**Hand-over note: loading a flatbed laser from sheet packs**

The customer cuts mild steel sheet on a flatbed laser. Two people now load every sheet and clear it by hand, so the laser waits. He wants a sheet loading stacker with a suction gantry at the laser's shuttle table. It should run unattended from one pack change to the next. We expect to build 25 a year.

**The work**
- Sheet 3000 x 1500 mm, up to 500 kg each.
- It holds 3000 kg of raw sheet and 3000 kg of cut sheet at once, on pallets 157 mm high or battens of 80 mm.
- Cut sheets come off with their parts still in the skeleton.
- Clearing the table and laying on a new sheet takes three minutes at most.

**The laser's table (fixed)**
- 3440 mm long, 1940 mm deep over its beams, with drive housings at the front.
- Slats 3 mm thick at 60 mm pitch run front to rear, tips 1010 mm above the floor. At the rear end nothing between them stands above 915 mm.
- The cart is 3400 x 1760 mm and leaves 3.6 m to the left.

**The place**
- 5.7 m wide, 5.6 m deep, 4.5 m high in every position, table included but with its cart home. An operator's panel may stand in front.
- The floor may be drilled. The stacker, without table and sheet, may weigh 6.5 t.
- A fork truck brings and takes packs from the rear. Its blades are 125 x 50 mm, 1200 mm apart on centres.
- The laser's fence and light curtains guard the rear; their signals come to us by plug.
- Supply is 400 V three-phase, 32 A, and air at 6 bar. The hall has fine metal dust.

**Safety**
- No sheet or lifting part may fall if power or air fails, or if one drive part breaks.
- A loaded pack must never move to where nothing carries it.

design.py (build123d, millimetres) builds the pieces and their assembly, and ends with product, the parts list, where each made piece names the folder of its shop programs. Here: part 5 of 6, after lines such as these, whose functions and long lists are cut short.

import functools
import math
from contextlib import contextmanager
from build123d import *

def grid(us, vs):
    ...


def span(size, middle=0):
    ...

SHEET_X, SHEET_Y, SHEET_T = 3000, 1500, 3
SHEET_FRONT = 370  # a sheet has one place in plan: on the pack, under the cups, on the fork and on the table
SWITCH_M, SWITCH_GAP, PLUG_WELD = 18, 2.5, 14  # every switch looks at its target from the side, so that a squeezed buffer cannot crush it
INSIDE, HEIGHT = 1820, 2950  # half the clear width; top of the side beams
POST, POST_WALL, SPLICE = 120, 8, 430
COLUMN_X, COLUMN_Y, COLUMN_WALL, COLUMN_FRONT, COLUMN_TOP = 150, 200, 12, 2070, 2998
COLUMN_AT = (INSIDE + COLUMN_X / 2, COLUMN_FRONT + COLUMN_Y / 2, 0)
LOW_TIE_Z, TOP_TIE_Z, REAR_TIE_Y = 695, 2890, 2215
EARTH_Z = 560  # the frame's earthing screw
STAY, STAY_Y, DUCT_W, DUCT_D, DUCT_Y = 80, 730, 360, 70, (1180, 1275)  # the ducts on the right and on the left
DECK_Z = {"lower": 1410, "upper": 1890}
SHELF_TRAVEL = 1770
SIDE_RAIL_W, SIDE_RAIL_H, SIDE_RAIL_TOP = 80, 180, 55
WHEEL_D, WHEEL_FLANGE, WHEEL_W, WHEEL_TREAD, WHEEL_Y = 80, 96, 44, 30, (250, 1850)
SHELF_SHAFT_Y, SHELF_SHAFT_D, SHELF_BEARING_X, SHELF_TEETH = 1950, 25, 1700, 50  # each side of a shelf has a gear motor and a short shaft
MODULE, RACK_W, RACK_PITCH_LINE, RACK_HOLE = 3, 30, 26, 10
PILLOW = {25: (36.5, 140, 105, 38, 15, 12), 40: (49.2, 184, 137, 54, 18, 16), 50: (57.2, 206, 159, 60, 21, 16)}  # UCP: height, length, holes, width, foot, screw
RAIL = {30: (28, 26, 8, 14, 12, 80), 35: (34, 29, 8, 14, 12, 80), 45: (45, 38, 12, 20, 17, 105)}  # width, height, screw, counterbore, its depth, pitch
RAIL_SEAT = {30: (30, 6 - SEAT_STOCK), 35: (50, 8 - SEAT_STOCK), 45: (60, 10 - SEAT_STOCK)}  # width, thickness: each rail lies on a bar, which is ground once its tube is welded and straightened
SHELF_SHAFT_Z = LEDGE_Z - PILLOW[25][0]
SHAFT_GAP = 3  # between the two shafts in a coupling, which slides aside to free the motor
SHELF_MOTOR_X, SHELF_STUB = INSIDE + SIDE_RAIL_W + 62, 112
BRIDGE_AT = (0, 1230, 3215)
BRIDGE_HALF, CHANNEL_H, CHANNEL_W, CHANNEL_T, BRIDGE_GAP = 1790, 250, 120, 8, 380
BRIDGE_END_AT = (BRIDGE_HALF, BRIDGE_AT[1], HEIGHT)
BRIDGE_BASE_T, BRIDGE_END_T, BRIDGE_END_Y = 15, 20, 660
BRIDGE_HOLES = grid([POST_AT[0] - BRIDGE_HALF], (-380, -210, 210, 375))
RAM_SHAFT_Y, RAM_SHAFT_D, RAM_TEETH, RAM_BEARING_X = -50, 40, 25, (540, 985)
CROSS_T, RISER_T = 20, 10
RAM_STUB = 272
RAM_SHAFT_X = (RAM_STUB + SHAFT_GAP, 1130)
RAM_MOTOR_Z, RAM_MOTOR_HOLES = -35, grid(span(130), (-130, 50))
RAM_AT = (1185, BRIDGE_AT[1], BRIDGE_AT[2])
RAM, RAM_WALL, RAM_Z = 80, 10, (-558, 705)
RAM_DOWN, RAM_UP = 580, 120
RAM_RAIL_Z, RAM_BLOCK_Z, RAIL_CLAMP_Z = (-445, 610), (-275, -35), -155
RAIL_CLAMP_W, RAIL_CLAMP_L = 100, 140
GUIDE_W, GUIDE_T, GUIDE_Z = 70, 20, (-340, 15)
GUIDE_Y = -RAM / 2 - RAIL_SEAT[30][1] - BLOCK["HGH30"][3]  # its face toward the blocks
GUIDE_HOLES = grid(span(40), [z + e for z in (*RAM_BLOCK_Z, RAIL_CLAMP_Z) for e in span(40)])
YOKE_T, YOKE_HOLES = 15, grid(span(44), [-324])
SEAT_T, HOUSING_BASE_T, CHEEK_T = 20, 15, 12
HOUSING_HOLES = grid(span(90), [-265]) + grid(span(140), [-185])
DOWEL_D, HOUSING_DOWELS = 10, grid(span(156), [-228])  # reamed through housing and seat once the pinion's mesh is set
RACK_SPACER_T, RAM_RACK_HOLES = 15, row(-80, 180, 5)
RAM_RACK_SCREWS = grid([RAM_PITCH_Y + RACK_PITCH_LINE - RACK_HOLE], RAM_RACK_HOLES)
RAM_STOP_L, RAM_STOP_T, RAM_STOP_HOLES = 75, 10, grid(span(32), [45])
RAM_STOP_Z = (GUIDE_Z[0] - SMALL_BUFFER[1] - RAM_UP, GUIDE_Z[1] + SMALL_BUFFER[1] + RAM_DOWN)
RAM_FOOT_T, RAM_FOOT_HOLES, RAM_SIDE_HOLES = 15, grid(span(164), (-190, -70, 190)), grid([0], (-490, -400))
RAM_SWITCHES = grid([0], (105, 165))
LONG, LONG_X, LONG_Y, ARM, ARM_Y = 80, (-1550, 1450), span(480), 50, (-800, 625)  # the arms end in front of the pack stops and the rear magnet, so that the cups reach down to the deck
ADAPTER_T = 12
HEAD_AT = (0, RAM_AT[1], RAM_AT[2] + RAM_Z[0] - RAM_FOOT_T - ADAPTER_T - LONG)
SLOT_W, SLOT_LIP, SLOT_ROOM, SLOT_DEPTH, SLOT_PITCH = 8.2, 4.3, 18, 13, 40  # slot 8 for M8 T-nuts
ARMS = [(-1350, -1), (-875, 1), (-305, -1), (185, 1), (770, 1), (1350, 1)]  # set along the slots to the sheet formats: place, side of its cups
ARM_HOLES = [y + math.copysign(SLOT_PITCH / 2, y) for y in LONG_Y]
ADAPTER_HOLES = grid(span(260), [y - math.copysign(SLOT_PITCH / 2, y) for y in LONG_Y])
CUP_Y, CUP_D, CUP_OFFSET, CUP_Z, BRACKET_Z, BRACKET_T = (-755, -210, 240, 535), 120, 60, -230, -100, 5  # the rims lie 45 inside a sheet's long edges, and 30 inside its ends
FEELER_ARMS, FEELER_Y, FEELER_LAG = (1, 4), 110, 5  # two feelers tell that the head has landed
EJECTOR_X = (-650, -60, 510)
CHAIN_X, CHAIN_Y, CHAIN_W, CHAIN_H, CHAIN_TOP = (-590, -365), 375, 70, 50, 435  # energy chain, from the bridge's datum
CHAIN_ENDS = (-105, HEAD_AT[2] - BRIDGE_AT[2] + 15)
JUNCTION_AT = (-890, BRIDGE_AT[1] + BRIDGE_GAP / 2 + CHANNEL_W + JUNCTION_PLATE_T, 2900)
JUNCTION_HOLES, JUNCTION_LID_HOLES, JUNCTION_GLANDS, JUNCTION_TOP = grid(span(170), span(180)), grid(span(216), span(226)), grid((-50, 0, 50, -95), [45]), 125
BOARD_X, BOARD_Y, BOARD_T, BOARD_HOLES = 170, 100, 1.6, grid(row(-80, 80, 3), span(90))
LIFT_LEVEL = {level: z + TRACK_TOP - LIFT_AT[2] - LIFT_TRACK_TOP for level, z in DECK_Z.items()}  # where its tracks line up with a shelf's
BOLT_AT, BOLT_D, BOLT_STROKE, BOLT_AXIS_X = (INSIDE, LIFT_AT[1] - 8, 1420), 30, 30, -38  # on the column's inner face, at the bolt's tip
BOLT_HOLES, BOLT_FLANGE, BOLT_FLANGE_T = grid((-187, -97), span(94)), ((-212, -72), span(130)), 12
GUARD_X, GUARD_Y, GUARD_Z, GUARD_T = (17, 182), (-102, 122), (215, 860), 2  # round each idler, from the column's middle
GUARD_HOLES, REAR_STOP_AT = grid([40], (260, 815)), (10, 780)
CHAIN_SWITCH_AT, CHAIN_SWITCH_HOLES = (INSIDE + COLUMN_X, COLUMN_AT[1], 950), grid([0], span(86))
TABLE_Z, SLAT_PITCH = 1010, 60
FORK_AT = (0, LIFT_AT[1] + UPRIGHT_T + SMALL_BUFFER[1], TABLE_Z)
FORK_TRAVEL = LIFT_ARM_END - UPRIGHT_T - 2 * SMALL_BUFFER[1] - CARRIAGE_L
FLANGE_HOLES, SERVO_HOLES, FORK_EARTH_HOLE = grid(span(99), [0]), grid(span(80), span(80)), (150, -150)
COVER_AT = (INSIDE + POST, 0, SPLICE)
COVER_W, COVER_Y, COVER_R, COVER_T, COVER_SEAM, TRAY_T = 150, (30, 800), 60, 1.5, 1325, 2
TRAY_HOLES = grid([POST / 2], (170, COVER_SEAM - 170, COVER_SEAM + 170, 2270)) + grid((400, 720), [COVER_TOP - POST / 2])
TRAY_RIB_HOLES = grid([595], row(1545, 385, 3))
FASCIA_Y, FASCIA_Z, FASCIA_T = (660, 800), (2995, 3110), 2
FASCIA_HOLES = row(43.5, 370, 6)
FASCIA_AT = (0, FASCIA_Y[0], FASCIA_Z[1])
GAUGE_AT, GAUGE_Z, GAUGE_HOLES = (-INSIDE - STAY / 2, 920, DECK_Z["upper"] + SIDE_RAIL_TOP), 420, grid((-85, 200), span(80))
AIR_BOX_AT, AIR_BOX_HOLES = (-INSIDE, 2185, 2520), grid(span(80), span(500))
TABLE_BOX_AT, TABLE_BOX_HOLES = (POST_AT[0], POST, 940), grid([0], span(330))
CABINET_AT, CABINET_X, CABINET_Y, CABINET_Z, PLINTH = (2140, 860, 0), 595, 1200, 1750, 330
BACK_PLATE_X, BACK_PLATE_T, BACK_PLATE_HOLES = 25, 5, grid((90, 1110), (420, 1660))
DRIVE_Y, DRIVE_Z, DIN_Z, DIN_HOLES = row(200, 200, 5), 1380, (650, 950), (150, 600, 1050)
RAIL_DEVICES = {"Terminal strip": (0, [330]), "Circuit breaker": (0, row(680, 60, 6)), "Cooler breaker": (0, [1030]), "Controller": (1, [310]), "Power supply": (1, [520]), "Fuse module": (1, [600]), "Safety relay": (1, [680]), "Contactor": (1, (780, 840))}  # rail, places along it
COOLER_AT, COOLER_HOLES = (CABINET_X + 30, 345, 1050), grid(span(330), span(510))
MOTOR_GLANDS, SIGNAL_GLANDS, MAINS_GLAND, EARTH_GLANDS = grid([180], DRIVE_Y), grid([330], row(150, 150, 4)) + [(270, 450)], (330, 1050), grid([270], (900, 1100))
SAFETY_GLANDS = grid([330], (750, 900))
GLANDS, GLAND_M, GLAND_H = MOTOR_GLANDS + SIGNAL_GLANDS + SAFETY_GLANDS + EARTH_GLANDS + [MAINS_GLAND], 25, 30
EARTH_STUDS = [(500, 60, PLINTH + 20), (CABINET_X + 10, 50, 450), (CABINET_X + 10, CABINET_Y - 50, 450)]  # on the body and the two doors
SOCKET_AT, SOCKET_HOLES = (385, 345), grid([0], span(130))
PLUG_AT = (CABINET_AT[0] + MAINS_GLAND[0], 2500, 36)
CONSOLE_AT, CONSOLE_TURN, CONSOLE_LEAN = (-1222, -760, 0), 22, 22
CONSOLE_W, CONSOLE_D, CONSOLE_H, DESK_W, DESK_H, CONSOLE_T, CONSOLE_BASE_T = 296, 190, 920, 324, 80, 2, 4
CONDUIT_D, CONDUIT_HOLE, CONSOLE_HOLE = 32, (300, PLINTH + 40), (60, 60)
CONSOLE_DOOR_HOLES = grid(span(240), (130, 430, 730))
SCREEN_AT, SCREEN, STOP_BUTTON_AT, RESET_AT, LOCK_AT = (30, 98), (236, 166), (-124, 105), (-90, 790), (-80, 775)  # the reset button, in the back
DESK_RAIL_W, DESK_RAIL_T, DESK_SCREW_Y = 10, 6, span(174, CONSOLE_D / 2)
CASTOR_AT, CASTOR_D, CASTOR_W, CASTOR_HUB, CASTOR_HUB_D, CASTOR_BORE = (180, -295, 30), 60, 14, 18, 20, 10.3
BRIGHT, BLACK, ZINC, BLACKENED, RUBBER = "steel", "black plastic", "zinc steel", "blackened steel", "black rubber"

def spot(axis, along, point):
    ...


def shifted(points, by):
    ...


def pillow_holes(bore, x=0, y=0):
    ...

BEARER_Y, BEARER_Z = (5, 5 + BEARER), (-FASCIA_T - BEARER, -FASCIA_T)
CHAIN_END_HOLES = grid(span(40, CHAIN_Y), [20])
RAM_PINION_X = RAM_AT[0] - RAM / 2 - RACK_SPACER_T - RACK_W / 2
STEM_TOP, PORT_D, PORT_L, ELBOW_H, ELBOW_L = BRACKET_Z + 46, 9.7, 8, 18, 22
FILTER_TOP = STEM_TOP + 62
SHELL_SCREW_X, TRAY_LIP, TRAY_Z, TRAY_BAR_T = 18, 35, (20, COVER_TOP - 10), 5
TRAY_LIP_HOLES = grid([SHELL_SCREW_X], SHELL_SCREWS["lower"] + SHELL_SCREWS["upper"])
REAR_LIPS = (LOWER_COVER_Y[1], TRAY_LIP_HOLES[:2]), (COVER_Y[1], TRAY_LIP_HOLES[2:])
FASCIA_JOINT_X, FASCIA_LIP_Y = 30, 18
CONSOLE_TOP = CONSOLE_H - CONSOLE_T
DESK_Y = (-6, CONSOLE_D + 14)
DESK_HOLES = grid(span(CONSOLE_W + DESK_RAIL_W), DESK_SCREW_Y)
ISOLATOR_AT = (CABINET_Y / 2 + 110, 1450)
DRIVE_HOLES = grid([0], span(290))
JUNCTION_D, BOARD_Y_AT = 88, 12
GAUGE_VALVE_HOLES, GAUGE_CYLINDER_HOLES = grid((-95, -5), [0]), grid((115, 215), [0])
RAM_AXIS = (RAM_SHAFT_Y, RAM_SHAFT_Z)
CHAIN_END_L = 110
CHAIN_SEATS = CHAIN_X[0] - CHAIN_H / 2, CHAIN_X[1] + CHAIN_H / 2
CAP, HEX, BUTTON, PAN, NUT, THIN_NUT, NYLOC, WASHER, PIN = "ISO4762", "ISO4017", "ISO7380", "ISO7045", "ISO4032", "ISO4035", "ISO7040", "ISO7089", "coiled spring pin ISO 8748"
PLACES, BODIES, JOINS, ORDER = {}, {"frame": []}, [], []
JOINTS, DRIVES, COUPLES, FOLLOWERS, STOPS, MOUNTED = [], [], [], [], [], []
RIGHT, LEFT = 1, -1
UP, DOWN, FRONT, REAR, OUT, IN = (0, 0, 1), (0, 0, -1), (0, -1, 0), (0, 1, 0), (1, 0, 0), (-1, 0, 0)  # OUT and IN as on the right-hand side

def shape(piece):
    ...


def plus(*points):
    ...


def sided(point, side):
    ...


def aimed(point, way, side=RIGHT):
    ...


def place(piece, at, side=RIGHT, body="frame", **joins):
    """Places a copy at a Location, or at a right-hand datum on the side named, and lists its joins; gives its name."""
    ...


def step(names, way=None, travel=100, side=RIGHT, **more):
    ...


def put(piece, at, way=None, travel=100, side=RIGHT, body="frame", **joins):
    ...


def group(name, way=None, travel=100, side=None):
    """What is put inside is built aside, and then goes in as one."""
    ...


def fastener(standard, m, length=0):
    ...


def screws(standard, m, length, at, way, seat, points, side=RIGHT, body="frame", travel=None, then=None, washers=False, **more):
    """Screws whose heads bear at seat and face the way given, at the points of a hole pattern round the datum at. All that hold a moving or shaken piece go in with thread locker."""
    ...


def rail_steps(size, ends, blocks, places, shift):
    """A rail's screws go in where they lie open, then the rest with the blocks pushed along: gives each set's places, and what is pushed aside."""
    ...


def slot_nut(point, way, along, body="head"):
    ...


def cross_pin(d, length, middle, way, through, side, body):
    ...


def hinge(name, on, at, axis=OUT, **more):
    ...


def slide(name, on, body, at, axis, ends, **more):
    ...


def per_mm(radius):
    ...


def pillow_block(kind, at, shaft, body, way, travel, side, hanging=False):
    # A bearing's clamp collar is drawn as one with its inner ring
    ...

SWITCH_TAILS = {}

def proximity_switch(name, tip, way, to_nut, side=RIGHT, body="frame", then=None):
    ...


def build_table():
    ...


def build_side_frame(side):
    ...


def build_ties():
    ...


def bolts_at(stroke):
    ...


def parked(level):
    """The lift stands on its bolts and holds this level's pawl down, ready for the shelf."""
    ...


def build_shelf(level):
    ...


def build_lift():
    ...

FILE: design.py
def build_bridge():
    seats = {}
    with group("bridge", UP, 400):
        rear, front = step([place("Bridge beam", Pos(BRIDGE_AT) * Rot(0, 0, turn)) for turn in (0, 180)])
        put("Ram motor plate", BRIDGE_AT, UP, 100, weld=[front, rear])
        for side in (RIGHT, LEFT):
            end = put("Bridge end", BRIDGE_END_AT, OUT, side=side, weld=[front, rear])
            base = put("Bridge base", BRIDGE_END_AT, DOWN, side=side, weld=end)
            step([place("Bridge gusset", plus(BRIDGE_END_AT, (0, y, 0)), side, weld=[end, base]) for y in span(BRIDGE_END_Y - 24)], OUT, 200, side)
            put("Hoisting lug", plus(BRIDGE_END_AT, (BRIDGE_END_T, -130, CHANNEL_H)), OUT, side=side, weld=end)
            step([place("Cross plate", plus(BRIDGE_AT, (x, 0, 0)), side, weld=[front, rear]) for x in RAM_BEARING_X], UP)
            seats[side] = put("Housing seat", RAM_AT, UP, side=side, weld=front)
            step([place("Seat gusset", plus(RAM_AT, (x, 0, 0)), side, weld=[front, seats[side]]) for x in span(230)], FRONT, 300)
        outriggers = step([place("Outrigger", plus(FASCIA_AT, (x, 0, 0)), weld=front) for x in span(2 * RAM_AT[0])], FRONT, 200)
        put("Fascia bearer", FASCIA_AT, FRONT, weld=outriggers)
        chain_at = plus(BRIDGE_AT, (CHAIN_SEATS[0], 0, CHAIN_ENDS[0]))
        put("Chain post", chain_at, REAR, 300, weld=rear)
        put("Junction plate", JUNCTION_AT, REAR, weld=rear)
    for side in (RIGHT, LEFT):
        screws(HEX, 16, 40, BRIDGE_END_AT, UP, BRIDGE_BASE_T, BRIDGE_HOLES, side)
    axis, pinions, racks, stops, buffers = plus(BRIDGE_AT, (0, *RAM_AXIS)), [], [], [], []
    motor = step([place("Ram gear motor", BRIDGE_AT), place("Ram motor output", axis, body="ram shaft")], UP, 300)
    screws(HEX, 12, 35, BRIDGE_AT, DOWN, RAM_MOTOR_Z - 15, RAM_MOTOR_HOLES, travel=300)
    for side in (RIGHT, LEFT):
        coupling = put("Ram coupling", Pos(sided(plus(axis, (RAM_STUB + SHAFT_GAP / 2, 0, 0)), side)), OUT, 100, side, "ram shaft", clamp=motor[1])
        step([place("Bearing riser", plus(BRIDGE_AT, (x, RAM_SHAFT_Y, CROSS_T)), side) for x in RAM_BEARING_X], UP)
        with group("ram shaft", [(100, 0, 0), (0, 0, 200)], side=side):
            at = plus(axis, (RAM_PINION_X, 0, 0))
            shaft = put("Ram shaft", at, side=side, body="ram shaft", clamp=coupling)
            pinions.append(put("Ram pinion", at, OUT, 100, side, "ram shaft"))
            cross_pin(12, 60, plus(at, (-32, 0, 0)), UP, [shaft, pinions[-1]], side, "ram shaft")
            for x in RAM_BEARING_X[::-1]:
                pillow_block("Ram", plus(axis, (x, 0, 0)), shaft, "ram shaft", IN, x - RAM_SHAFT_X[0] + 50, side)
        screws(HEX, 16, 45, axis, UP, PILLOW[40][4] - PILLOW[40][0], [p for x in RAM_BEARING_X for p in pillow_holes(40, x)], side)
        with group("ram unit", [(0, 15, 0), (0, 0, 900)], side=side):
            at, face = Pos(sided(RAM_AT, side)), -RAM / 2
            with group("ram", side=side):
                ram = put("Ram", at, body="head")
                put("Ram cap", at * Pos(0, 0, RAM_Z[1]), UP, body="head", weld=ram)
                put("Ram rail seat", at * Pos(0, face, 0) * Rot(0, 0, 180), FRONT, body="head", weld=ram)
                put("Rack spacer", plus(RAM_AT, (face, 0, 0)), IN, side=side, body="head", weld=ram)
                if side == LEFT:
                    put("Switch flag", plus(RAM_AT, (RAM / 2, 0, RAM_SWITCHES[0][1] - RAM_UP)), OUT, side=side, body="head", weld=ram)
            racks.append(put("Ram rack", (RAM_PINION_X, *RAM_AT[1:]), IN, side=side, body="head"))
            screws(CAP, 8, 40, RAM_AT, IN, face - RACK_SPACER_T - RACK_W, RAM_RACK_SCREWS, side, "head")
            rail_at = at * Pos(0, face - RAIL_SEAT[30][1], 0) * Rot(0, 0, 180)
            blocks = step([place("Ram rail", rail_at, body="head")] + [place("Ram block", rail_at * Pos(0, 0, z)) for z in RAM_BLOCK_Z], FRONT)[1:]
            for zs, aside in rail_steps(30, RAM_RAIL_Z, blocks, RAM_BLOCK_Z, (0, 0, 450)):
                screws(CAP, 8, 25, rail_at, REAR, RAIL[30][1] - RAIL[30][4], grid([0], zs), body="head", travel=80, **aside)
            put("Rail clamp", rail_at * Pos(0, 0, RAIL_CLAMP_Z), FRONT)
            for z, turn in zip(RAM_STOP_Z, (180, 0)):
                stop_at = at * Pos(0, face, z) * Rot(0, turn, 0)
                with group(f"{'lower' if turn else 'upper'} ram stop", FRONT, side=side):
                    stops.append(put("Ram stop", stop_at, body="head"))
                    put("Stop gusset", stop_at, FRONT, body="head", weld=stops[-1])
                screws(CAP, 10, 20, stop_at, FRONT, -RAM_STOP_T, RAM_STOP_HOLES, body="head")
            with group("ram housing", FRONT, 300, side):
                guide = put("Guide plate", at)
                cheeks = step([place("Housing cheek", at * Pos(x, 0, 0), weld=guide) for x in (GUIDE_W / 2, -GUIDE_W / 2 - CHEEK_T)], FRONT, 200)
                base = put("Housing base", at, DOWN, 400, weld=cheeks)
                step([place("Housing bar", at * Pos(0, y, z), weld=cheeks) for y, z in ((-205, 42), (-150, 105))], UP, 150)
                if side == LEFT:
                    put("Switch plate", plus(RAM_AT, (GUIDE_W / 2 + CHEEK_T, 0, 0)), OUT, side=side, weld=cheeks[1])
                buffers += [put("Small buffer", at * aimed((0, GUIDE_Y - GUIDE_T / 2, z), way), way, 15) for z, way in zip(GUIDE_Z, (DOWN, UP))]
            screws(CAP, 8, 30, at, FRONT, GUIDE_Y - GUIDE_T, GUIDE_HOLES)
        screws(HEX, 16, 35, RAM_AT, UP, SEAT_T + HOUSING_BASE_T, HOUSING_HOLES, side, washers=True)
        for point in HOUSING_DOWELS:
            cross_pin(DOWEL_D, 30, plus(RAM_AT, (*point, SEAT_T)), UP, [base, seats[side]], side, "frame")
        put("Guide yoke", RAM_AT, FRONT, side=side)
        screws(CAP, 8, 25, RAM_AT, FRONT, GUIDE_Y - GUIDE_T - YOKE_T, YOKE_HOLES, side)
    for name, x, point in zip(("rams up", "rams down"), (RAM / 2 + 5 + SWITCH_GAP, RAM / 2 + 1 + SWITCH_GAP), RAM_SWITCHES):  # one sees the flag, the other loses the ram's top
        proximity_switch(name, plus(RAM_AT, (x, *point)), IN, GUIDE_W / 2 + CHEEK_T + 6 - x, LEFT)
    slide("rams", "frame", "head", BRIDGE_AT, UP, (-RAM_DOWN, RAM_UP), after={**parked("upper"), "upper shelf": SHELF_TRAVEL})
    hinge("ram shaft", "frame", axis)
    COUPLES.append({"follows": "ram shaft", "drive": "rams", "ratio": per_mm(MODULE * RAM_TEETH / 2), "between": [pinions[0], racks[0]], "unit": True})
    STOPS.extend({"joint": "rams", "at": at, "between": [stop, buffer]} for at, stop, buffer in zip((RAM_UP, -RAM_DOWN), stops, buffers))
    DRIVES.append({"joint": "rams", "by": motor, "rated": 12500, "peak": 25000, "speed": 163, "brake": True})


def build_head():
    base = RAM_AT[2] + RAM_Z[0]
    for side in (RIGHT, LEFT):
        at = Pos(side * RAM_AT[0], RAM_AT[1], base)
        with group("ram foot", DOWN, 260, side):
            foot = put("Ram foot", at, body="head")
            for turn in (0, 180):
                cheek = put("Foot cheek", at * Rot(0, 0, turn) * Pos(RAM / 2, 0, 0), UP, body="head", weld=foot)
                put("Foot rib", at * Pos((RAM / 2 + 10) * (1 if turn == 0 else -1), 90 * (turn > 0), 0) * Rot(0, 0, turn), UP, 250, body="head", weld=[foot, cheek])
        for way in (OUT, IN):
            screws(CAP, 10, 20, RAM_AT, way, way[0] * (RAM / 2 + 10), RAM_SIDE_HOLES, side, "head")
    with group("suction frame", [(0, 0, -20), (0, -2100, 0)]):
        step([place("Long profile", plus(HEAD_AT, (0, y, LONG / 2)), body="head") for y in LONG_Y])
        adapters = [sided((RAM_AT[0], HEAD_AT[1], HEAD_AT[2] + LONG), side) for side in (RIGHT, LEFT)]
        rear_face, front_face, high = LONG_Y[1] + LONG / 2, LONG_Y[1] - LONG / 2, span(SLOT_PITCH, LONG / 2)
        bracket_at = plus(HEAD_AT, (CHAIN_SEATS[1], 0, 0))
        nuts = [slot_nut(plus(at, (*p, 0)), UP, OUT) for at in adapters for p in ADAPTER_HOLES] + [slot_nut(plus(HEAD_AT, (x, y, 0)), DOWN, OUT) for x, _ in ARMS for y in ARM_HOLES]
        nuts += [slot_nut(plus(HEAD_AT, (x + e, front_face, high[0])), FRONT, OUT) for x in EJECTOR_X for e in span(110)] + [slot_nut(plus(bracket_at, (45, rear_face, z)), REAR, OUT) for z in high]
        step(nuts, OUT, LONG_X[1] - LONG_X[0])
        for at in adapters:
            put("Adapter plate", at, UP, body="head")
            screws(CAP, 8, 25, at, UP, ADAPTER_T, ADAPTER_HOLES, body="head", washers=True)
        for x in EJECTOR_X:
            at = plus(HEAD_AT, (x, front_face, high[0]))
            put("Ejector", at, FRONT, body="head")
            screws(CAP, 8, 16, at, FRONT, -4, grid(span(110), [0]), body="head")
        put("Chain bracket", bracket_at, REAR, body="head")
        screws(CAP, 8, 16, bracket_at, REAR, rear_face + 4, grid([45], high), body="head")
        for k, (x, hand) in enumerate(ARMS):
            at = plus(HEAD_AT, (x, 0, 0))
            with group(f"cup arm {k + 1}", DOWN, 100):
                arm = put("Cup arm", plus(at, (0, 0, -ARM / 2)), body="head")
                brackets = grid([hand], CUP_Y) + grid([-hand], [FEELER_Y] * (k in FEELER_ARMS))
                step([slot_nut(plus(at, (s * ARM / 2, y, -ARM / 2)), (s, 0, 0), REAR) for s, y in brackets] + [slot_nut(plus(at, (0, 41, 0)), UP, REAR)], FRONT, ARM_Y[1] - ARM_Y[0])
                for y, turn, end in zip(ARM_Y, (0, 180), (FRONT, REAR)):
                    put("Arm cap", Pos(plus(at, (0, y, -ARM / 2))) * Rot(0, 0, turn), end, 20, body="head", press=arm)
                put("Hose block", at, UP, body="head")
                screws(CAP, 8, 16, at, UP, 4, [(0, 41)], body="head")
                for s, y in brackets:
                    put("Cup bracket", Pos(plus(at, (0, y, 0))) * Rot(0, 0, 90 - 90 * s), (s, 0, 0), body="head")
                    screws(CAP, 8, 16, at, (s, 0, 0), s * (ARM / 2 + BRACKET_T), [(y, -ARM / 2)], body="head")
                stems = [plus(at, (s * CUP_OFFSET, y, 0)) for s, y in brackets]
                for stem, (s, _) in zip(stems, brackets):
                    step([place(piece, stem, body="head") for piece in (("Cup stem", "Suction cup") if s == hand else ("Contact feeler",))], DOWN, 100)
                step([place(fastener(THIN_NUT, 20), plus(stem, (0, 0, BRACKET_Z + BRACKET_T)), body="head") for stem in stems], UP, 100)
                step([place("Hose elbow", Pos(stem) * Rot(0, 0, 180 * (y > 0)), body="head") for stem, y in zip(stems[1:3], CUP_Y[1:3])], UP, 30)
                step([place("Hose filter", stem, body="head") for stem in (stems[0], stems[3])], UP, 30)
            step([place("Heavy washer", aimed(plus(at, (0, y, -ARM)), DOWN), body="head") for y in ARM_HOLES], DOWN, 20)
            screws(CAP, 8, 65, at, DOWN, -ARM - 4, grid([0], ARM_HOLES), body="head")
    for side in (RIGHT, LEFT):
        screws(CAP, 10, 25, (RAM_AT[0], RAM_AT[1], base), UP, 0, RAM_FOOT_HOLES, side, "head")
    for x, z, turn, body in zip(CHAIN_X, CHAIN_ENDS, (0, 180), ("frame", "head")):
        put("Chain end", Pos(plus(BRIDGE_AT, (x, CHAIN_Y, z))) * Rot(0, 0, turn), REAR, 200, body=body)
    screws(CAP, 6, 16, BRIDGE_AT, IN, CHAIN_SEATS[0] - 8, shifted(CHAIN_END_HOLES, (0, CHAIN_ENDS[0])))
    screws(CAP, 6, 12, BRIDGE_AT, OUT, CHAIN_SEATS[1] + 4, shifted(CHAIN_END_HOLES, (0, CHAIN_ENDS[1])), body="head")


EARTH_AT, FORK_EARTH_AT = (COLUMN_AT[0], COLUMN_FRONT, EARTH_Z), plus(FORK_AT, (-67, *FORK_EARTH_HOLE))  # the lugs' seats are bare of paint


def build_fittings():
    put("Junction box", JUNCTION_AT, REAR)
    screws(CAP, 6, 8, JUNCTION_AT, REAR, 2, JUNCTION_HOLES)
    put("Valve board", Pos(plus(JUNCTION_AT, (0, BOARD_Y_AT, 0))) * Rot(-90, 0, 0), REAR, 150)
    screws(PAN, 3, 8, JUNCTION_AT, REAR, BOARD_Y_AT + BOARD_T, BOARD_HOLES, travel=150)
    step([place("Cable gland", plus(JUNCTION_AT, (*p, JUNCTION_TOP))) for p in JUNCTION_GLANDS], UP, 30)
    put("Junction lid", JUNCTION_AT, REAR)
    screws(BUTTON, 5, 12, JUNCTION_AT, REAR, JUNCTION_D + 2, JUNCTION_LID_HOLES)
    put("Air box", AIR_BOX_AT, OUT, 300)
    screws(CAP, 8, 16, AIR_BOX_AT, OUT, 4, AIR_BOX_HOLES)
    put("Earth lug", EARTH_AT, [(0, -80, 0), (300, 0, 0)])
    screws(CAP, 8, 12, EARTH_AT, FRONT, -2, [(0, 0)], travel=90, then=(300, 0, 0))
    put("Earth lug", Location(Plane(FORK_EARTH_AT, x_dir=UP, z_dir=REAR)), [(-40, 0, 0), (0, 300, 0)], body="fork")
    screws(CAP, 8, 12, FORK_EARTH_AT, IN, -2, [(0, 0)], body="fork", travel=40, then=(0, 300, 0))
    put("Table box", TABLE_BOX_AT, [(0, 10, 0), (300, 0, 0)])
    put("Barrier reflector", sided(TABLE_BOX_AT, LEFT), IN, 300)
    for side in (RIGHT, LEFT):
        screws(CAP, 8, 16, TABLE_BOX_AT, REAR, 4, TABLE_BOX_HOLES, side)
    at = plus(GAUGE_AT, (0, 0, GAUGE_Z + 12))
    with group("gauge", UP):
        put("Gauge body", at)
        put("Gauge valves", at, UP)
        screws(CAP, 6, 20, at, UP, 40, GAUGE_VALVE_HOLES, travel=180)
        put("Gauge cylinder", at, UP)
        screws(CAP, 6, 20, at, UP, 115, GAUGE_CYLINDER_HOLES, travel=60)
    for pair in (GAUGE_HOLES[:2], GAUGE_HOLES[2:]):
        screws(CAP, 8, 25, at, DOWN, -12, pair)


def build_covers():
    for side in (RIGHT, LEFT):
        with group("cover tray", OUT, side=side):
            trays = step([place("Lower tray", COVER_AT, side), place("Cover tray", COVER_AT, side)])
            put("Tray bar", plus(COVER_AT, (0, COVER_Y[0] + COVER_T, 0)), OUT, side=side, weld=trays)
            for tray, (rear, points) in zip(trays, REAR_LIPS):
                step([place("Nut plate", plus(COVER_AT, spot("y", rear - COVER_T - TRAY_T - TRAY_BAR_T / 2, p)), side, weld=tray) for p in points], OUT, side=side)
            put("Tray rib", COVER_AT, OUT, side=side)
            screws(BUTTON, 5, 8, COVER_AT, IN, 0, TRAY_RIB_HOLES, side)
        screws(BUTTON, 8, 12, COVER_AT, OUT, TRAY_T, TRAY_HOLES, side)
        put("Lower shell", COVER_AT, OUT, 200, side)
        with group("upper cover", OUT, 200, side):
            shell = put("Upper shell", COVER_AT, side=side)
            lid = put("Cover lid", (COVER_AT[0], 0, HEIGHT), UP, side=side, weld=shell)
            end = put("Fascia end", (COVER_AT[0], sum(FASCIA_Y) / 2, HEIGHT), UP, side=side, weld=lid)
            put("Fascia end lid", (COVER_AT[0], sum(FASCIA_Y) / 2, FASCIA_Z[1]), UP, side=side, weld=end)
        screws(BUTTON, 5, 12, COVER_AT, FRONT, COVER_Y[0], TRAY_LIP_HOLES, side)
        for rear, points in REAR_LIPS:
            screws(BUTTON, 5, 12, COVER_AT, REAR, rear, points, side)
        at = plus(FASCIA_AT, (1, 0, 0))
        put("Fascia", at, FRONT, 200, side)
        screws(BUTTON, 5, 8, at, UP, 0, grid(FASCIA_HOLES, [sum(BEARER_Y) / 2]), side)
    at = (0, FASCIA_Y[0], FASCIA_Z[0])
    put("Fascia joint", at, DOWN)
    screws(BUTTON, 5, 8, at, UP, FASCIA_T, grid(span(2 * FASCIA_JOINT_X + 2), [FASCIA_LIP_Y]), then=(0, 150, 0))


def build_cabinet():
    with group("cabinet", OUT, 500):
        cabinet = put("Cabinet", CABINET_AT)
        at = plus(CABINET_AT, (BACK_PLATE_X, 0, 0))
        put("Back plate", at, OUT, 700)
        screws(CAP, 8, 16, at, OUT, BACK_PLATE_T, BACK_PLATE_HOLES)
        at = plus(at, (BACK_PLATE_T, 0, 0))
        step([place("Axis drive", plus(at, (0, y, DRIVE_Z))) for y in DRIVE_Y], OUT, 700)
        screws(CAP, 5, 8, at, OUT, 3, [(y + u, DRIVE_Z + v) for y in DRIVE_Y for u, v in DRIVE_HOLES])
        rails = step([place("Din rail", plus(at, (0, 0, z))) for z in DIN_Z], OUT, 700)
        screws(BUTTON, 5, 8, at, OUT, 1, grid(DIN_HOLES, DIN_Z))
        step([place(piece, plus(at, (0, y, DIN_Z[k])), clamp=rails[k]) for piece, (k, ys) in RAIL_DEVICES.items() for y in ys], OUT, 700)  # they clip on the rail; the clips are not drawn
        step([place("Cable gland", plus(CABINET_AT, (*p, CABINET_Z))) for p in GLANDS], UP, 30)
        # Conduit glands, isolator and the console's fittings are clamped from behind by their own rings or frames, which are not drawn
        put("Conduit gland", aimed(plus(CABINET_AT, (0, *CONDUIT_HOLE)), IN), IN, 30, clamp=cabinet)
        at = plus(CABINET_AT, (*SOCKET_AT, CABINET_Z))
        put("Laser socket", at, UP)
        screws(CAP, 5, 12, at, UP, 4, SOCKET_HOLES, travel=120)
        with group("cooler door", OUT):
            put("Cooler door", CABINET_AT)
            at = plus(CABINET_AT, COOLER_AT)
            put("Cooler", at, OUT)
            screws(CAP, 8, 16, at, IN, -2, COOLER_HOLES)
        put("Isolator", plus(CABINET_AT, (CABINET_X + 30, *ISOLATOR_AT)), OUT, clamp=put("Cabinet door", CABINET_AT, OUT))
    put("Mains plug", PLUG_AT, REAR)
    MOUNTED.append(cabinet)


CONSOLE_FLOOR = Pos(CONSOLE_AT) * Rot(0, 0, CONSOLE_TURN)
CONSOLE_PILLAR = CONSOLE_FLOOR * Pos(0, 0, CONSOLE_BASE_T) * Rot(CONSOLE_LEAN, 0, 0)

def build_console():
    at, desk_at = CONSOLE_PILLAR, CONSOLE_PILLAR * Pos(0, 0, CONSOLE_H)
    along, ahead, right = (tuple(round(v, 4) for v in way) for way in (Plane(at).z_dir, -Plane(at).y_dir, Plane(at).x_dir))
    with group("console", FRONT, 500):
        base = put("Console base", CONSOLE_FLOOR)
        sides = step([place("Console side", at * Pos(x, 0, 0), weld=base) for x in span(CONSOLE_W - CONSOLE_T)], UP)
        front, back = step([place("Console front", at, weld=sides), place("Console back", at * Pos(0, CONSOLE_D, 0), weld=sides)], along, 1100)
        step([place("Nut plate", at * Pos(spot("y", CONSOLE_T + TRAY_BAR_T / 2, p)), weld=front) for p in CONSOLE_DOOR_HOLES], along, 1000)
        step([place("Desk rail", at * Pos(x, 0, CONSOLE_TOP), weld=wall) for x, wall in zip(span(CONSOLE_W + DESK_RAIL_W), sides)], along)
        with group("console desk", along):
            desk = put("Console desk", desk_at)
            put("Console handle", desk_at * Pos(-10, DESK_Y[0], -DESK_H / 2), ahead, weld=desk)
        screws(BUTTON, 4, 8, desk_at, UP, 0, DESK_HOLES)
        screen_at, button_at = desk_at * Pos(*SCREEN_AT), desk_at * Pos(*STOP_BUTTON_AT)
        put("Touch screen", screen_at, along, glue=put("Touch panel", screen_at, along, clamp=desk))
        step([place("Stop collar", button_at, clamp=desk), place("Stop button", button_at)], along)
        put("Reset button", at * aimed(spot("y", CONSOLE_D, RESET_AT), REAR), tuple(-v for v in ahead), 30, clamp=back)
        put("Conduit gland", at * aimed(spot("y", CONSOLE_D, CONSOLE_HOLE), REAR), tuple(-v for v in ahead), 30, clamp=back)
        door = put("Console door", at, [tuple(20 * v for v in ahead), tuple(round(-500 * v) for v in Plane(CONSOLE_FLOOR).y_dir)])
        screws(CAP, 5, 12, at, FRONT, -CONSOLE_T, CONSOLE_DOOR_HOLES)
        put("Console lock", at * Pos(spot("y", -CONSOLE_T, LOCK_AT)) * Rot(90, 0, 0), ahead, clamp=door)
        for side in (RIGHT, LEFT):
            for piece in ("Console wheel", "Castor axle"):
                put(piece, CONSOLE_FLOOR * aimed(CASTOR_AT, OUT, side), tuple(side * v for v in right))
            put(fastener(NUT, 8), CONSOLE_FLOOR * aimed(plus(CASTOR_AT, (-CONSOLE_BASE_T, 0, 0)), IN, side), tuple(-side * v for v in right), 20)  # with thread locker


def load_work(decks, tines):
    put("Sheet", (0, SHEET_FRONT, TABLE_Z), FRONT, 2000, body="fork", rests=tines)
    below = step([place("Batten", (x, 460, DECK_Z["lower"]), body="lower shelf", rests=decks["lower"]) for x in (-1262, -208, 840)], FRONT, 2100)
    for k, (x, y) in enumerate(((130, 420), (-55, 435))):
        below = put("Cut sheet", (x, y, DECK_Z["lower"] + 80 + k * SHEET_T), FRONT, 2100, body="lower shelf", rests=below)
    put("Pallet", (7, 410, DECK_Z["upper"]), [(0, 0, 50), (0, -1900, 0)], body="upper shelf", rests=decks["upper"])


def build_machine():
    build_table()
    for side in (RIGHT, LEFT):
        build_side_frame(side)
    build_ties()
    decks = {level: build_shelf(level) for level in DECK_Z}
    tines = build_lift()
    build_bridge()
    build_head()
    build_fittings()
    build_covers()
    build_cabinet()
    build_console()
    load_work(decks, tines)


def copies(piece):
    return [at * shape(piece) for at in PLACES[piece]]


def run_shelf(level, to, fork):
    wheels = {joint["name"]: round(-to * per_mm(WHEEL_D / 2), 1) for joint in JOINTS if joint["on"] == f"{level} shelf"}
    return {"move": {f"{level} shelf": to, "fork": fork, **wheels}, "seconds": 0.6}


def change_pack(level):
    """While the shelf comes out the fork goes in under it, and leaves the way between the arms free for a truck.
    At the upper level it must be empty for that. Here it carries a sheet, which would meet the lower comb, so it stays out."""
    inside = 0 if level == "lower" else FORK_TRAVEL
    return [{"move": {"lift": LIFT_LEVEL[level]}, "seconds": 0.4}, {"move": bolts_at(BOLT_STROKE), "seconds": 0.1},
            run_shelf(level, SHELF_TRAVEL, inside), run_shelf(level, 0, FORK_TRAVEL), {"move": bolts_at(0), "seconds": 0.1}]


# ---------------------------------------------------------------- cables and hoses
CABLES = []
POWER, SIGNAL, SENSOR, AIR, WIRE = (14, RUBBER), (11, RUBBER), (5, "#3a3a3a rubber"), (8, "#e4e2dc plastic"), (6, "#2a2a2e plastic")
BLUE_HOSE, GREEN_LEAD, EARTH, BOND = (8, "#1e9be6 plastic"), (8, "#6cc04a plastic"), (7, "#a9c22f plastic"), (10, "#a9c22f plastic")
CORRIDOR_X, DUCT_X, ROOF = CABINET_AT[0] - 35, INSIDE + 48, CABINET_Z + GLAND_H
CHAIN_CLEAR_Y = COLUMN_FRONT - 30  # where leads pass between the shelves' motors and the lift's chain
OVER_CART = TABLE_Z + 80
GUTTER_Y = BRIDGE_AT[1] + BRIDGE_GAP / 2 - 20  # along the rear beam, inside the bridge


def cable(kind, *route, radius=None):
    """A run through corner points, which are rounded; a body's name among them says what carries the points after it."""
    (d, finish), body, corners = kind, "frame", []
    for entry in route:
        if isinstance(entry, str):
            body = entry
        else:
            corners.append((body, Vector(entry)))
    runs = [b[1] - a[1] for a, b in zip(corners, corners[1:])]
    wants = [0] + [(radius or 4 * d) * math.tan(math.radians(a.get_angle(b)) / 2) for a, b in zip(runs, runs[1:])] + [0]
    shares = [min(1, (run.length - 1) / max(wants[k] + wants[k + 1], 1)) for k, run in enumerate(runs)]
    cuts = [0] + [wants[k] * min(shares[k - 1:k + 1]) for k in range(1, len(runs))] + [0]
    through = []
    for k, run in enumerate(runs):
        way = run.normalized()
        for body, point in ((corners[k][0], corners[k][1] + way * cuts[k]), (corners[k + 1][0], corners[k + 1][1] - way * cuts[k + 1])):
            if not through or (point - Vector(through[-1][1])).length > 2:
                through.append([body, [round(v, 1) for v in point], [round(v, 4) for v in way]])
    CABLES.append({"d": d, "finish": finish, "through": through})


def beside(route, by):
    return [entry if isinstance(entry, str) else plus(entry, by) for entry in route]


def in_cabinet(x, y, z):
    return plus(CABINET_AT, (BACK_PLATE_X + BACK_PLATE_T + x, y, z))


def terminal(device, end, k=0, shift=0):
    """A place in the upper (1) or lower (-1) row of terminals of a unit on the cabinet's rails."""
    box, (rail, places) = shape(device).bounding_box(), RAIL_DEVICES[device]
    return in_cabinet(box.max.X - 14, places[k] + shift, DIN_Z[rail] + end * (box.max.Z - 8))


def wire_cabinet():
    def link(a, b, out=170, kind=WIRE):
        cable(kind, a, (CABINET_AT[0] + out, *a[1:]), (CABINET_AT[0] + out, *b[1:]), b)
    gland, isolator = plus(CABINET_AT, (*MAINS_GLAND, 0)), plus(CABINET_AT, (CABINET_X - 30, *ISOLATOR_AT))
    behind = CABINET_AT[1] + CABINET_Y + 20
    cable((16, RUBBER), PLUG_AT, (gland[0], behind, PLUG_AT[2]), (gland[0], behind, ROOF + 75), plus(gland, (0, 0, ROOF + 75)), plus(gland, (0, 0, isolator[2] + 5)), (gland[0], isolator[1], isolator[2] + 5), plus(isolator, (0, 0, 5)))
    strip = terminal("Terminal strip", 1, shift=137.5)
    cable(SIGNAL, plus(isolator, (0, 0, -8)), plus(isolator, (-130, 0, -8)), (isolator[0] - 130, *strip[1:]), strip)
    link(terminal("Terminal strip", -1, shift=137.5), terminal("Contactor", -1), 200)
    link(terminal("Contactor", 1), terminal("Contactor", 1, 1))
    for k, y in enumerate(DRIVE_Y):
        link(terminal("Contactor", -1, 1, 2 * k - 4), terminal("Circuit breaker", 1, k), 180 + 8 * k)
        breaker, inlet = terminal("Circuit breaker", -1, k), in_cabinet(190, y, DRIVE_Z - 130)
        cable(WIRE, breaker, (inlet[0] + 30 + 8 * k, *breaker[1:]), plus(inlet, (30 + 8 * k, 0, -90)), plus(inlet, (0, 0, -45)), inlet)
        link(terminal("Controller", 1, shift=32.5 * k - 16.25), in_cabinet(210, y - 20, DRIVE_Z - 90), 300 + 8 * k)
        link(terminal("Safety relay", 1, shift=2 * k - 4), in_cabinet(210, y + 20, DRIVE_Z - 90), 350 + 8 * k)
    link(terminal("Terminal strip", -1, shift=112.5), terminal("Circuit breaker", 1, 5), 230)
    link(terminal("Circuit breaker", -1, 5), terminal("Power supply", -1), 310)
    link(terminal("Power supply", 1, shift=21), terminal("Fuse module", 1), 185)
    link(terminal("Fuse module", -1, shift=-15), terminal("Controller", -1, shift=113.75), 195)
    link(terminal("Fuse module", -1, shift=15), terminal("Safety relay", -1, shift=-15), 185)
    for k in (0, 1):
        link(terminal("Safety relay", -1, shift=18 - 6 * k), terminal("Contactor", -1, k, -15), 175 - 10 * k)
    link(terminal("Safety relay", 1, shift=-18), terminal("Controller", 1, shift=122), 205)
    for k in (-1, 1):  # each bolt's end switch, looped on from where its lead ends at the PLC
        link(terminal("Controller", 1, shift=9 * k - 48.75), terminal("Safety relay", -1, shift=3 * k - 15), 215 + 8 * k)
    socket, signals = plus(CABINET_AT, (*SOCKET_AT, CABINET_Z)), terminal("Terminal strip", 1, shift=-12.5)
    cable(SIGNAL, socket, (*socket[:2], signals[2]), (socket[0] - 100, *signals[1:]), signals)
    link(terminal("Terminal strip", -1, shift=-12.5), terminal("Controller", -1, shift=-16.25), 150)
    link(terminal("Terminal strip", -1, shift=12.5), terminal("Safety relay", 1, shift=15), 240)
    link(terminal("Terminal strip", 1, shift=112.5), terminal("Cooler breaker", 1), 260)
    link(terminal("Cooler breaker", -1), plus(CABINET_AT, COOLER_AT, (0, 0, -150)), 420)
    for k, stud in enumerate(EARTH_STUDS):
        link(terminal("Terminal strip", -1, shift=25 * k - 137.5), plus(CABINET_AT, stud), 380 + 15 * k, EARTH)
    start, lug = from_earth(0, 60), plus(EARTH_AT, (0, -5, 30))
    cable(BOND, *start, (CORRIDOR_X - 12, *start[-1][1:]), (CORRIDOR_X - 12, start[-1][1], EARTH_Z + 120), (lug[0], CHAIN_CLEAR_Y - 40, EARTH_Z + 120), plus(lug, (0, 0, 50)), lug)


def from_earth(k, rise):
    start, (x, y, _) = terminal("Terminal strip", 1, shift=25 * k - 137.5), plus(CABINET_AT, (*EARTH_GLANDS[k], 0))
    return [start, (x, *start[1:]), (x, y, DRIVE_Z), (x, y, ROOF + rise)]


def from_drive(k, rise=70):
    x, y = plus(CABINET_AT, (*MOTOR_GLANDS[k], 0))[:2]
    return [(x, y, DRIVE_Z + 130), (x, y, ROOF + rise)]


def from_controller(gland, lead=(0, 0), rise=50):
    (x, y, _), end = plus(CABINET_AT, (*SIGNAL_GLANDS[gland], 0), (*lead, 0)), terminal("Controller", 1, shift=32.5 * min(gland, 2) - 113.75 + lead[1])
    end = plus(end, (0, 0, lead[0]))
    return [end, (x, *end[1:]), (x, y, DRIVE_Z), (x, y, ROOF + rise + lead[0])]


def from_relay(gland, lead, rise=50):
    (x, y, _), end = plus(CABINET_AT, (*SAFETY_GLANDS[gland], 0), (*lead, 0)), plus(terminal("Safety relay", 1, shift=30 * gland - 15 + lead[1]), (0, 0, lead[0]))
    return [end, (x, *end[1:]), (x, y, DRIVE_Z), (x, y, ROOF + rise + lead[0])]


def down_the_corridor(start, lane, z):
    """On from the cabinet's roof, down its side and back to the right column."""
    x = CORRIDOR_X + lane
    return [*start, (x, *start[-1][1:]), (x, start[-1][1], z), (x, CHAIN_CLEAR_Y, z)]


def on_column(side, lane, z):
    return sided((COLUMN_AT[0] + 35 + lane / 2, COLUMN_FRONT - 10, z), side)


def across(lane):
    """From the right column's front to the left one's, along the low rear tie and behind the cart's way."""
    x, y, z = INSIDE - 14, COLUMN_FRONT + 60 + lane, OVER_CART + lane / 2
    half = [on_column(RIGHT, lane, z), (x, COLUMN_FRONT - 25, z), (x, y, z), (x, y, LOW_TIE_Z + 190), (x - 60, y, LOW_TIE_Z + 130), (x - 60, REAR_TIE_Y - 20, LOW_TIE_Z + lane)]
    return half + [sided(p, LEFT) for p in half[::-1]]


def to_air_box(lane, port):
    """Up the left column's front into the air box's floor."""
    end = plus(AIR_BOX_AT, (port, 0, -228))
    under = end[2] - 60 - port / 2
    return [on_column(LEFT, lane, under), (end[0], COLUMN_FRONT - 10, under), (*end[:2], under), end]


def over_the_bridge_end(y, lane, to_x):
    """Up the right-hand duct, in a bow over the bridge's end plate, and along the rear beam."""
    outside, z = INSIDE + POST + 20, BRIDGE_AT[2] - 50 - 20 * lane
    return [(DUCT_X, y, GAUGE_AT[2] + 60), (DUCT_X, y, HEIGHT - POST - 130), (outside, y, HEIGHT - POST - 20), (outside, y, BRIDGE_AT[2] - 30), (BRIDGE_HALF + 70, y, BRIDGE_AT[2] + 90),
            (BRIDGE_HALF - 40, y, BRIDGE_AT[2] + 65), (BRIDGE_HALF - 130, GUTTER_Y, z), (to_x, GUTTER_Y, z)]


def board_terminal(gland, x, edge, lead=(0, 0)):
    """From a terminal on the valve board's upper (1) or lower (-1) edge out through a gland of the terminal box."""
    gx, gy = shifted([JUNCTION_GLANDS[gland]], lead)[0]
    level = BOARD_Y_AT + BOARD_T + 4
    inside = [(x, level, BOARD_Y / 2), (x, level, 65), (gx, gy, 95)] if edge > 0 else [(x, level, -BOARD_Y / 2), (x, level, -100), (x, gy + 20, -100), (gx, gy + 20, 40), (gx, gy, 90)]
    return [plus(JUNCTION_AT, p) for p in inside + [(gx, gy, JUNCTION_TOP + GLAND_H + 30)]]


def wire_bridge():
    top, gutter = BRIDGE_AT[2] + 30, JUNCTION_AT[0]
    box = plus(BRIDGE_AT, (56, GUTTER_Y - BRIDGE_AT[1], 213))
    start = from_drive(1)
    cable(POWER, *start, *over_the_bridge_end(start[0][1] + 60, 0, 200), plus(box, (125, 0, -110)), plus(box, (70, 0, 0)), box, radius=70)
    for kind, pin, lane in ((SIGNAL, -20, -3), (WIRE, 42, 6)):  # supply and commands, sensors
        start, end = from_controller(0, (0, lane)), board_terminal(2, pin, -1, (0, lane))
        loop = [plus(start[-1], (190, 20, 10)), plus(start[-1], (190, 100, 10))]
        onward = [(CORRIDOR_X + 150, 1110, ROOF + 60), *over_the_bridge_end(DUCT_Y[0] + 120, 1, gutter + 130), (gutter + 60, GUTTER_Y, top)]
        cable(kind, *start, *loop, *beside(onward, (0, lane, 0)), (*end[-1][:2], top), *end[::-1])
    for k, (name, bow) in enumerate((("rams up", 50), ("rams down", 75))):
        tail, end, z = SWITCH_TAILS[name], board_terminal(0, 40 + 10 * k, 1, (6 * k - 3, 4)), BRIDGE_AT[2] - 50 - 10 * k
        cable(SENSOR, tail, plus(tail, (-bow, 0, 0)), (tail[0] - bow / 2, tail[1], z), (tail[0] - bow / 2, GUTTER_Y, z), (gutter - 25 + 8 * k, GUTTER_Y, z), (gutter - 25 + 8 * k, GUTTER_Y, top), (*end[-1][:2], top), *end[::-1])
    port, end = plus(AIR_BOX_AT, (60, 0, 230)), board_terminal(0, 30, 1, (0, -3))
    under = HEIGHT - POST - 30
    cable(WIRE, port, (*port[:2], under), (port[0], JUNCTION_AT[1] + 130, under), (port[0], JUNCTION_AT[1] + 130, end[-1][2] + 20), (end[-1][0] - 90, JUNCTION_AT[1] + 130, end[-1][2] + 20), plus(end[-1], (0, 0, 20)), *end[::-1])
    for k, side in enumerate((LEFT, RIGHT)):
        clamp, feed = sided(plus(RAM_AT, (RAIL_CLAMP_W / 2, GUIDE_Y + 20, RAIL_CLAMP_Z)), side), plus(port, (20 + 12 * k, 0, 0))
        z, y = clamp[2] - 15 * k, GUTTER_Y + 8
        cable((6, BLACK), feed, (*feed[:2], under), (feed[0], y, under), (feed[0], y, z), (clamp[0] + 50 * side, y, z), plus(clamp, (50 * side, 0, 0)), clamp)
    return port, under


def wire_head(port, under):
    fixed, moving = (plus(BRIDGE_AT, (x, CHAIN_Y, z)) for x, z in zip(CHAIN_X, CHAIN_ENDS))
    crown, r = BRIDGE_AT[2] + CHAIN_TOP - CHAIN_H / 2, (CHAIN_X[1] - CHAIN_X[0]) / 2
    bow = [(*fixed[:2], crown), (*moving[:2], crown)]
    # The energy chain's links are drawn as one sleeve
    cable((CHAIN_H, BLACK), plus(fixed, (0, 0, CHAIN_END_L)), *bow, "head", plus(moving, (0, 0, CHAIN_END_L)), radius=r)
    ejectors = [plus(HEAD_AT, (x, LONG_Y[1] - LONG / 2 - 15, LONG / 2 - SLOT_PITCH / 2)) for x in EJECTOR_X]
    chain = [plus(fixed, (-110, 0, -110)), plus(fixed, (0, 0, -110)), *bow, "head", plus(moving, (0, 0, -70)), plus(moving, (-130, 0, -70))]
    feed, start = plus(port, (60, 0, 0)), board_terminal(1, -20, 1)
    supplies = ((12, AIR[1]), [feed, (*feed[:2], under), (feed[0], JUNCTION_AT[1] + 115, under), (feed[0], JUNCTION_AT[1] + 115, fixed[2] - 110), (fixed[0] - 190, JUNCTION_AT[1] + 115, fixed[2] - 110)], 8), (SIGNAL, [*start, plus(start[-1], (0, 0, 50)), plus(start[-1], (150, 0, 50))], -8)
    for kind, lead, lane in supplies:
        first = plus(ejectors[0], (45, 0, lane))
        cable(kind, *lead, *beside(chain, (0, lane, 0)), (first[0] + 110 + 2 * lane, first[1] - 30, moving[2] - 70), plus(first, (110 + 2 * lane, -30, 0)), plus(first, (40, 0, 0)), first, radius=r)
        for a, b in zip(ejectors, ejectors[1:]):
            cable((6, kind[1]), "head", plus(a, (45, 9, lane * 2)), plus(b, (-45, 9, lane * 2)))
    for k, (x, hand) in enumerate(ARMS):
        at, ejector = plus(HEAD_AT, (x, 0, 0)), ejectors[k // 2]
        toward = math.copysign(1, ejector[0] - x)
        nozzle = plus(ejector, (10 * (k % 2 * 2 - 1), -19, 0))
        cable(AIR, "head", nozzle, plus(nozzle, (0, -50, 0)), plus(at, (toward * 70, 70, 62)), plus(at, (0, 0, 66)), plus(at, (0, 0, 30)))
        if k in FEELER_ARMS:
            top, plug = plus(at, (-hand * CUP_OFFSET, FEELER_Y, STEM_TOP)), plus(ejector, (toward * -45, -9, -12))
            cable(SENSOR, "head", top, (*top[:2], plug[2]), plus(plug, (toward * -40, 0, 0)), plug)
        for y in CUP_Y:
            way, stem, reach = math.copysign(1, y), (hand * CUP_OFFSET, y), 170 if y < 0 else 70
            if abs(y) > LONG_Y[1] + LONG:
                route = [(*stem, FILTER_TOP - 14), (*stem, 70), (hand * 42, y - way * reach, 70), (hand * 42, y - way * 1.7 * reach, -14), (hand * 42, way * 195, -14), (hand * 42, way * 145, 15), (-hand * 7, way * 75, 15), (-hand * 7, way * 30, 15)]
            else:
                level = STEM_TOP + ELBOW_H / 2
                route = [(stem[0], y - way * (ELBOW_L - 8), level), (stem[0], way * 160, level), (stem[0], way * 115, 15), (hand * 7, way * 60, 15), (hand * 7, way * 30, 15)]
            cable(AIR, "head", *[plus(at, p) for p in route], radius=50)


def wire_gauge(under):
    at = plus(GAUGE_AT, (0, 0, GAUGE_Z + 12))
    for kind, route in ((BLUE_HOSE, [(-10, -25, 190), (-10, -55, 215), (-70, -60, 170), (-75, -60, 70), (-35, -60, 20), (-35, -45, 45)]), (GREEN_LEAD, [(70, -25, 190), (75, -55, 215), (78, -55, 135), (115, -50, 100), (125, -22, 120)]),
                        (BLUE_HOSE, [(5, -30, 140), (60, -60, 125), (130, -60, 85), (105, -60, 40), (165, -60, 20), (185, -62, 100), (175, -22, 125)]), (BLUE_HOSE, [(5, 0, 130), (100, -35, 148), (205, -50, 120), (250, -50, 65), (245, -30, 120), (235, -10, 125)])):
        cable(kind, *[plus(at, p) for p in route])
    start, end = plus(at, (-60, 37, 70)), plus(AIR_BOX_AT, (60, -67, 0))
    cable((8, BLACK), start, (start[0], COLUMN_FRONT - 200, start[2]), (end[0], COLUMN_FRONT - 60, start[2]), (*end[:2], start[2]))
    for k, (port, pin) in enumerate((((-60, 37, 110), -10), ((-60, 47, 20), 40))):  # the valves' lead, the measuring lead
        start, end, x, y = plus(at, port), board_terminal(3, pin, 1, (7 * k - 3.5, 0)), 12 + 8 * k - INSIDE, JUNCTION_AT[1] + 145 + 8 * k
        top = end[-1][2] + 20
        cable(WIRE, start, plus(start, (0, 80, 0)), (x, start[1] + 80, start[2]), (x, start[1] + 80, under), (x, y, under), (x + 70, y, top), (end[-1][0] - 70, y, top), plus(end[-1], (0, 0, 20)), *end[::-1])


def wire_bolts():
    """Each cylinder has a lead from the PLC and a hose from the air box."""
    over = DECK_Z["lower"] + SIDE_RAIL_TOP + 50

    def into(side, lane):
        port = plus(BOLT_AT, (BOLT_AXIS_X + lane, BOLT_FLANGE[0][0] + 50, 26))
        return [on_column(side, lane, over + lane)] + [sided(p, side) for p in ((port[0], COLUMN_FRONT - 10, over + lane), (*port[:2], over + lane), port)]

    cable(WIRE, *down_the_corridor(from_controller(4, (-4, 0)), 20, over - 12), *into(RIGHT, -12))
    cable(WIRE, *down_the_corridor(from_controller(4, (4, 0)), 28, OVER_CART), *across(-12), *into(LEFT, -12))
    cable(AIR, *to_air_box(20, 60)[::-1], *into(LEFT, 20))
    cable(AIR, *into(RIGHT, -3)[::-1], *across(-3), *to_air_box(-3, 75))


def wire_safety():
    """The safety relay's own leads: the two dock switches, each side's stop button and chain switch, and the air box's two valves."""
    leads = [(4, 0), (-2, 3.5), (-2, -3.5)]
    for k, level in enumerate(DECK_Z):
        tail = SWITCH_TAILS[f"{level} dock"]
        cable(SENSOR, *down_the_corridor(from_relay(0, leads[k]), -8, tail[2]), (tail[0], CHAIN_CLEAR_Y, tail[2]), tail)
    cable(WIRE, *down_the_corridor(from_relay(0, leads[2]), -16, OVER_CART), *across(6), *to_air_box(6, 90))
    for k, side in enumerate((RIGHT, LEFT)):
        gap, button = CHAIN_SWITCH_AT[0] + 12, plus(COLUMN_AT, spot("x", GUARD_X[1] - 50, REAR_STOP_AT))
        switch = (gap, CHAIN_SWITCH_AT[1] + 20, CHAIN_SWITCH_AT[2])
        cable(WIRE, *[sided(p, side) for p in (button, (gap, *button[1:]), (gap, switch[1] + 25, switch[2] - 90), plus(switch, (0, 25, -15)), plus(switch, (0, 0, -15)))])
        onward = [(gap, CHAIN_CLEAR_Y + 20, OVER_CART), (gap, switch[1] + 25, OVER_CART), plus(switch, (0, 25, 15)), plus(switch, (0, 0, 15))]
        cable(WIRE, *down_the_corridor(from_relay(1, leads[k]), -24, OVER_CART), *across(13) * k, *[sided(p, side) for p in onward])


def wire_shelves():
    leads = [(4, 0), (-2, 3.5), (-2, -3.5)]
    for k, (level, z) in enumerate(DECK_Z.items()):
        box, start, lane = (SHELF_MOTOR_X + 40, SHELF_SHAFT_Y - 205, z + SHELF_SHAFT_Z + 25), from_drive(2 + k), 26 - 52 * k
        cable(POWER, *start, (CORRIDOR_X, *start[-1][1:]), (CORRIDOR_X, start[-1][1], box[2]), (CORRIDOR_X, *box[1:]), box)
        onward = [plus(box, (0, 40, 0)), plus(box, (60, 40, 0)), (box[0] + 60, CHAIN_CLEAR_Y, box[2]), on_column(RIGHT, lane, box[2] - 60)]
        cable(POWER, *onward, *across(lane), *[sided(p, LEFT) for p in onward[::-1]])
        for n, name in enumerate(("home", "out")):
            start, tail = from_controller(1 + k, leads[n]), SWITCH_TAILS[f"{level} shelf {name}"]
            y, low = start[-1][1], tail[2] - 65
            cable(SENSOR, *start, (CORRIDOR_X + 8 * n, y, start[-1][2]), (CORRIDOR_X + 8 * n, y, low), (INSIDE - 20, y, low), (INSIDE - 20, tail[1] + 80 - 130 * n, low), (*tail[:2], low), tail)
    start, end = from_controller(1, leads[2]), plus(TABLE_BOX_AT, (0, 100, 100))
    cable(SENSOR, *start, (CORRIDOR_X, *start[-1][1:]), (CORRIDOR_X, start[-1][1], end[2]), (end[0], start[-1][1], end[2]), end)
    return leads
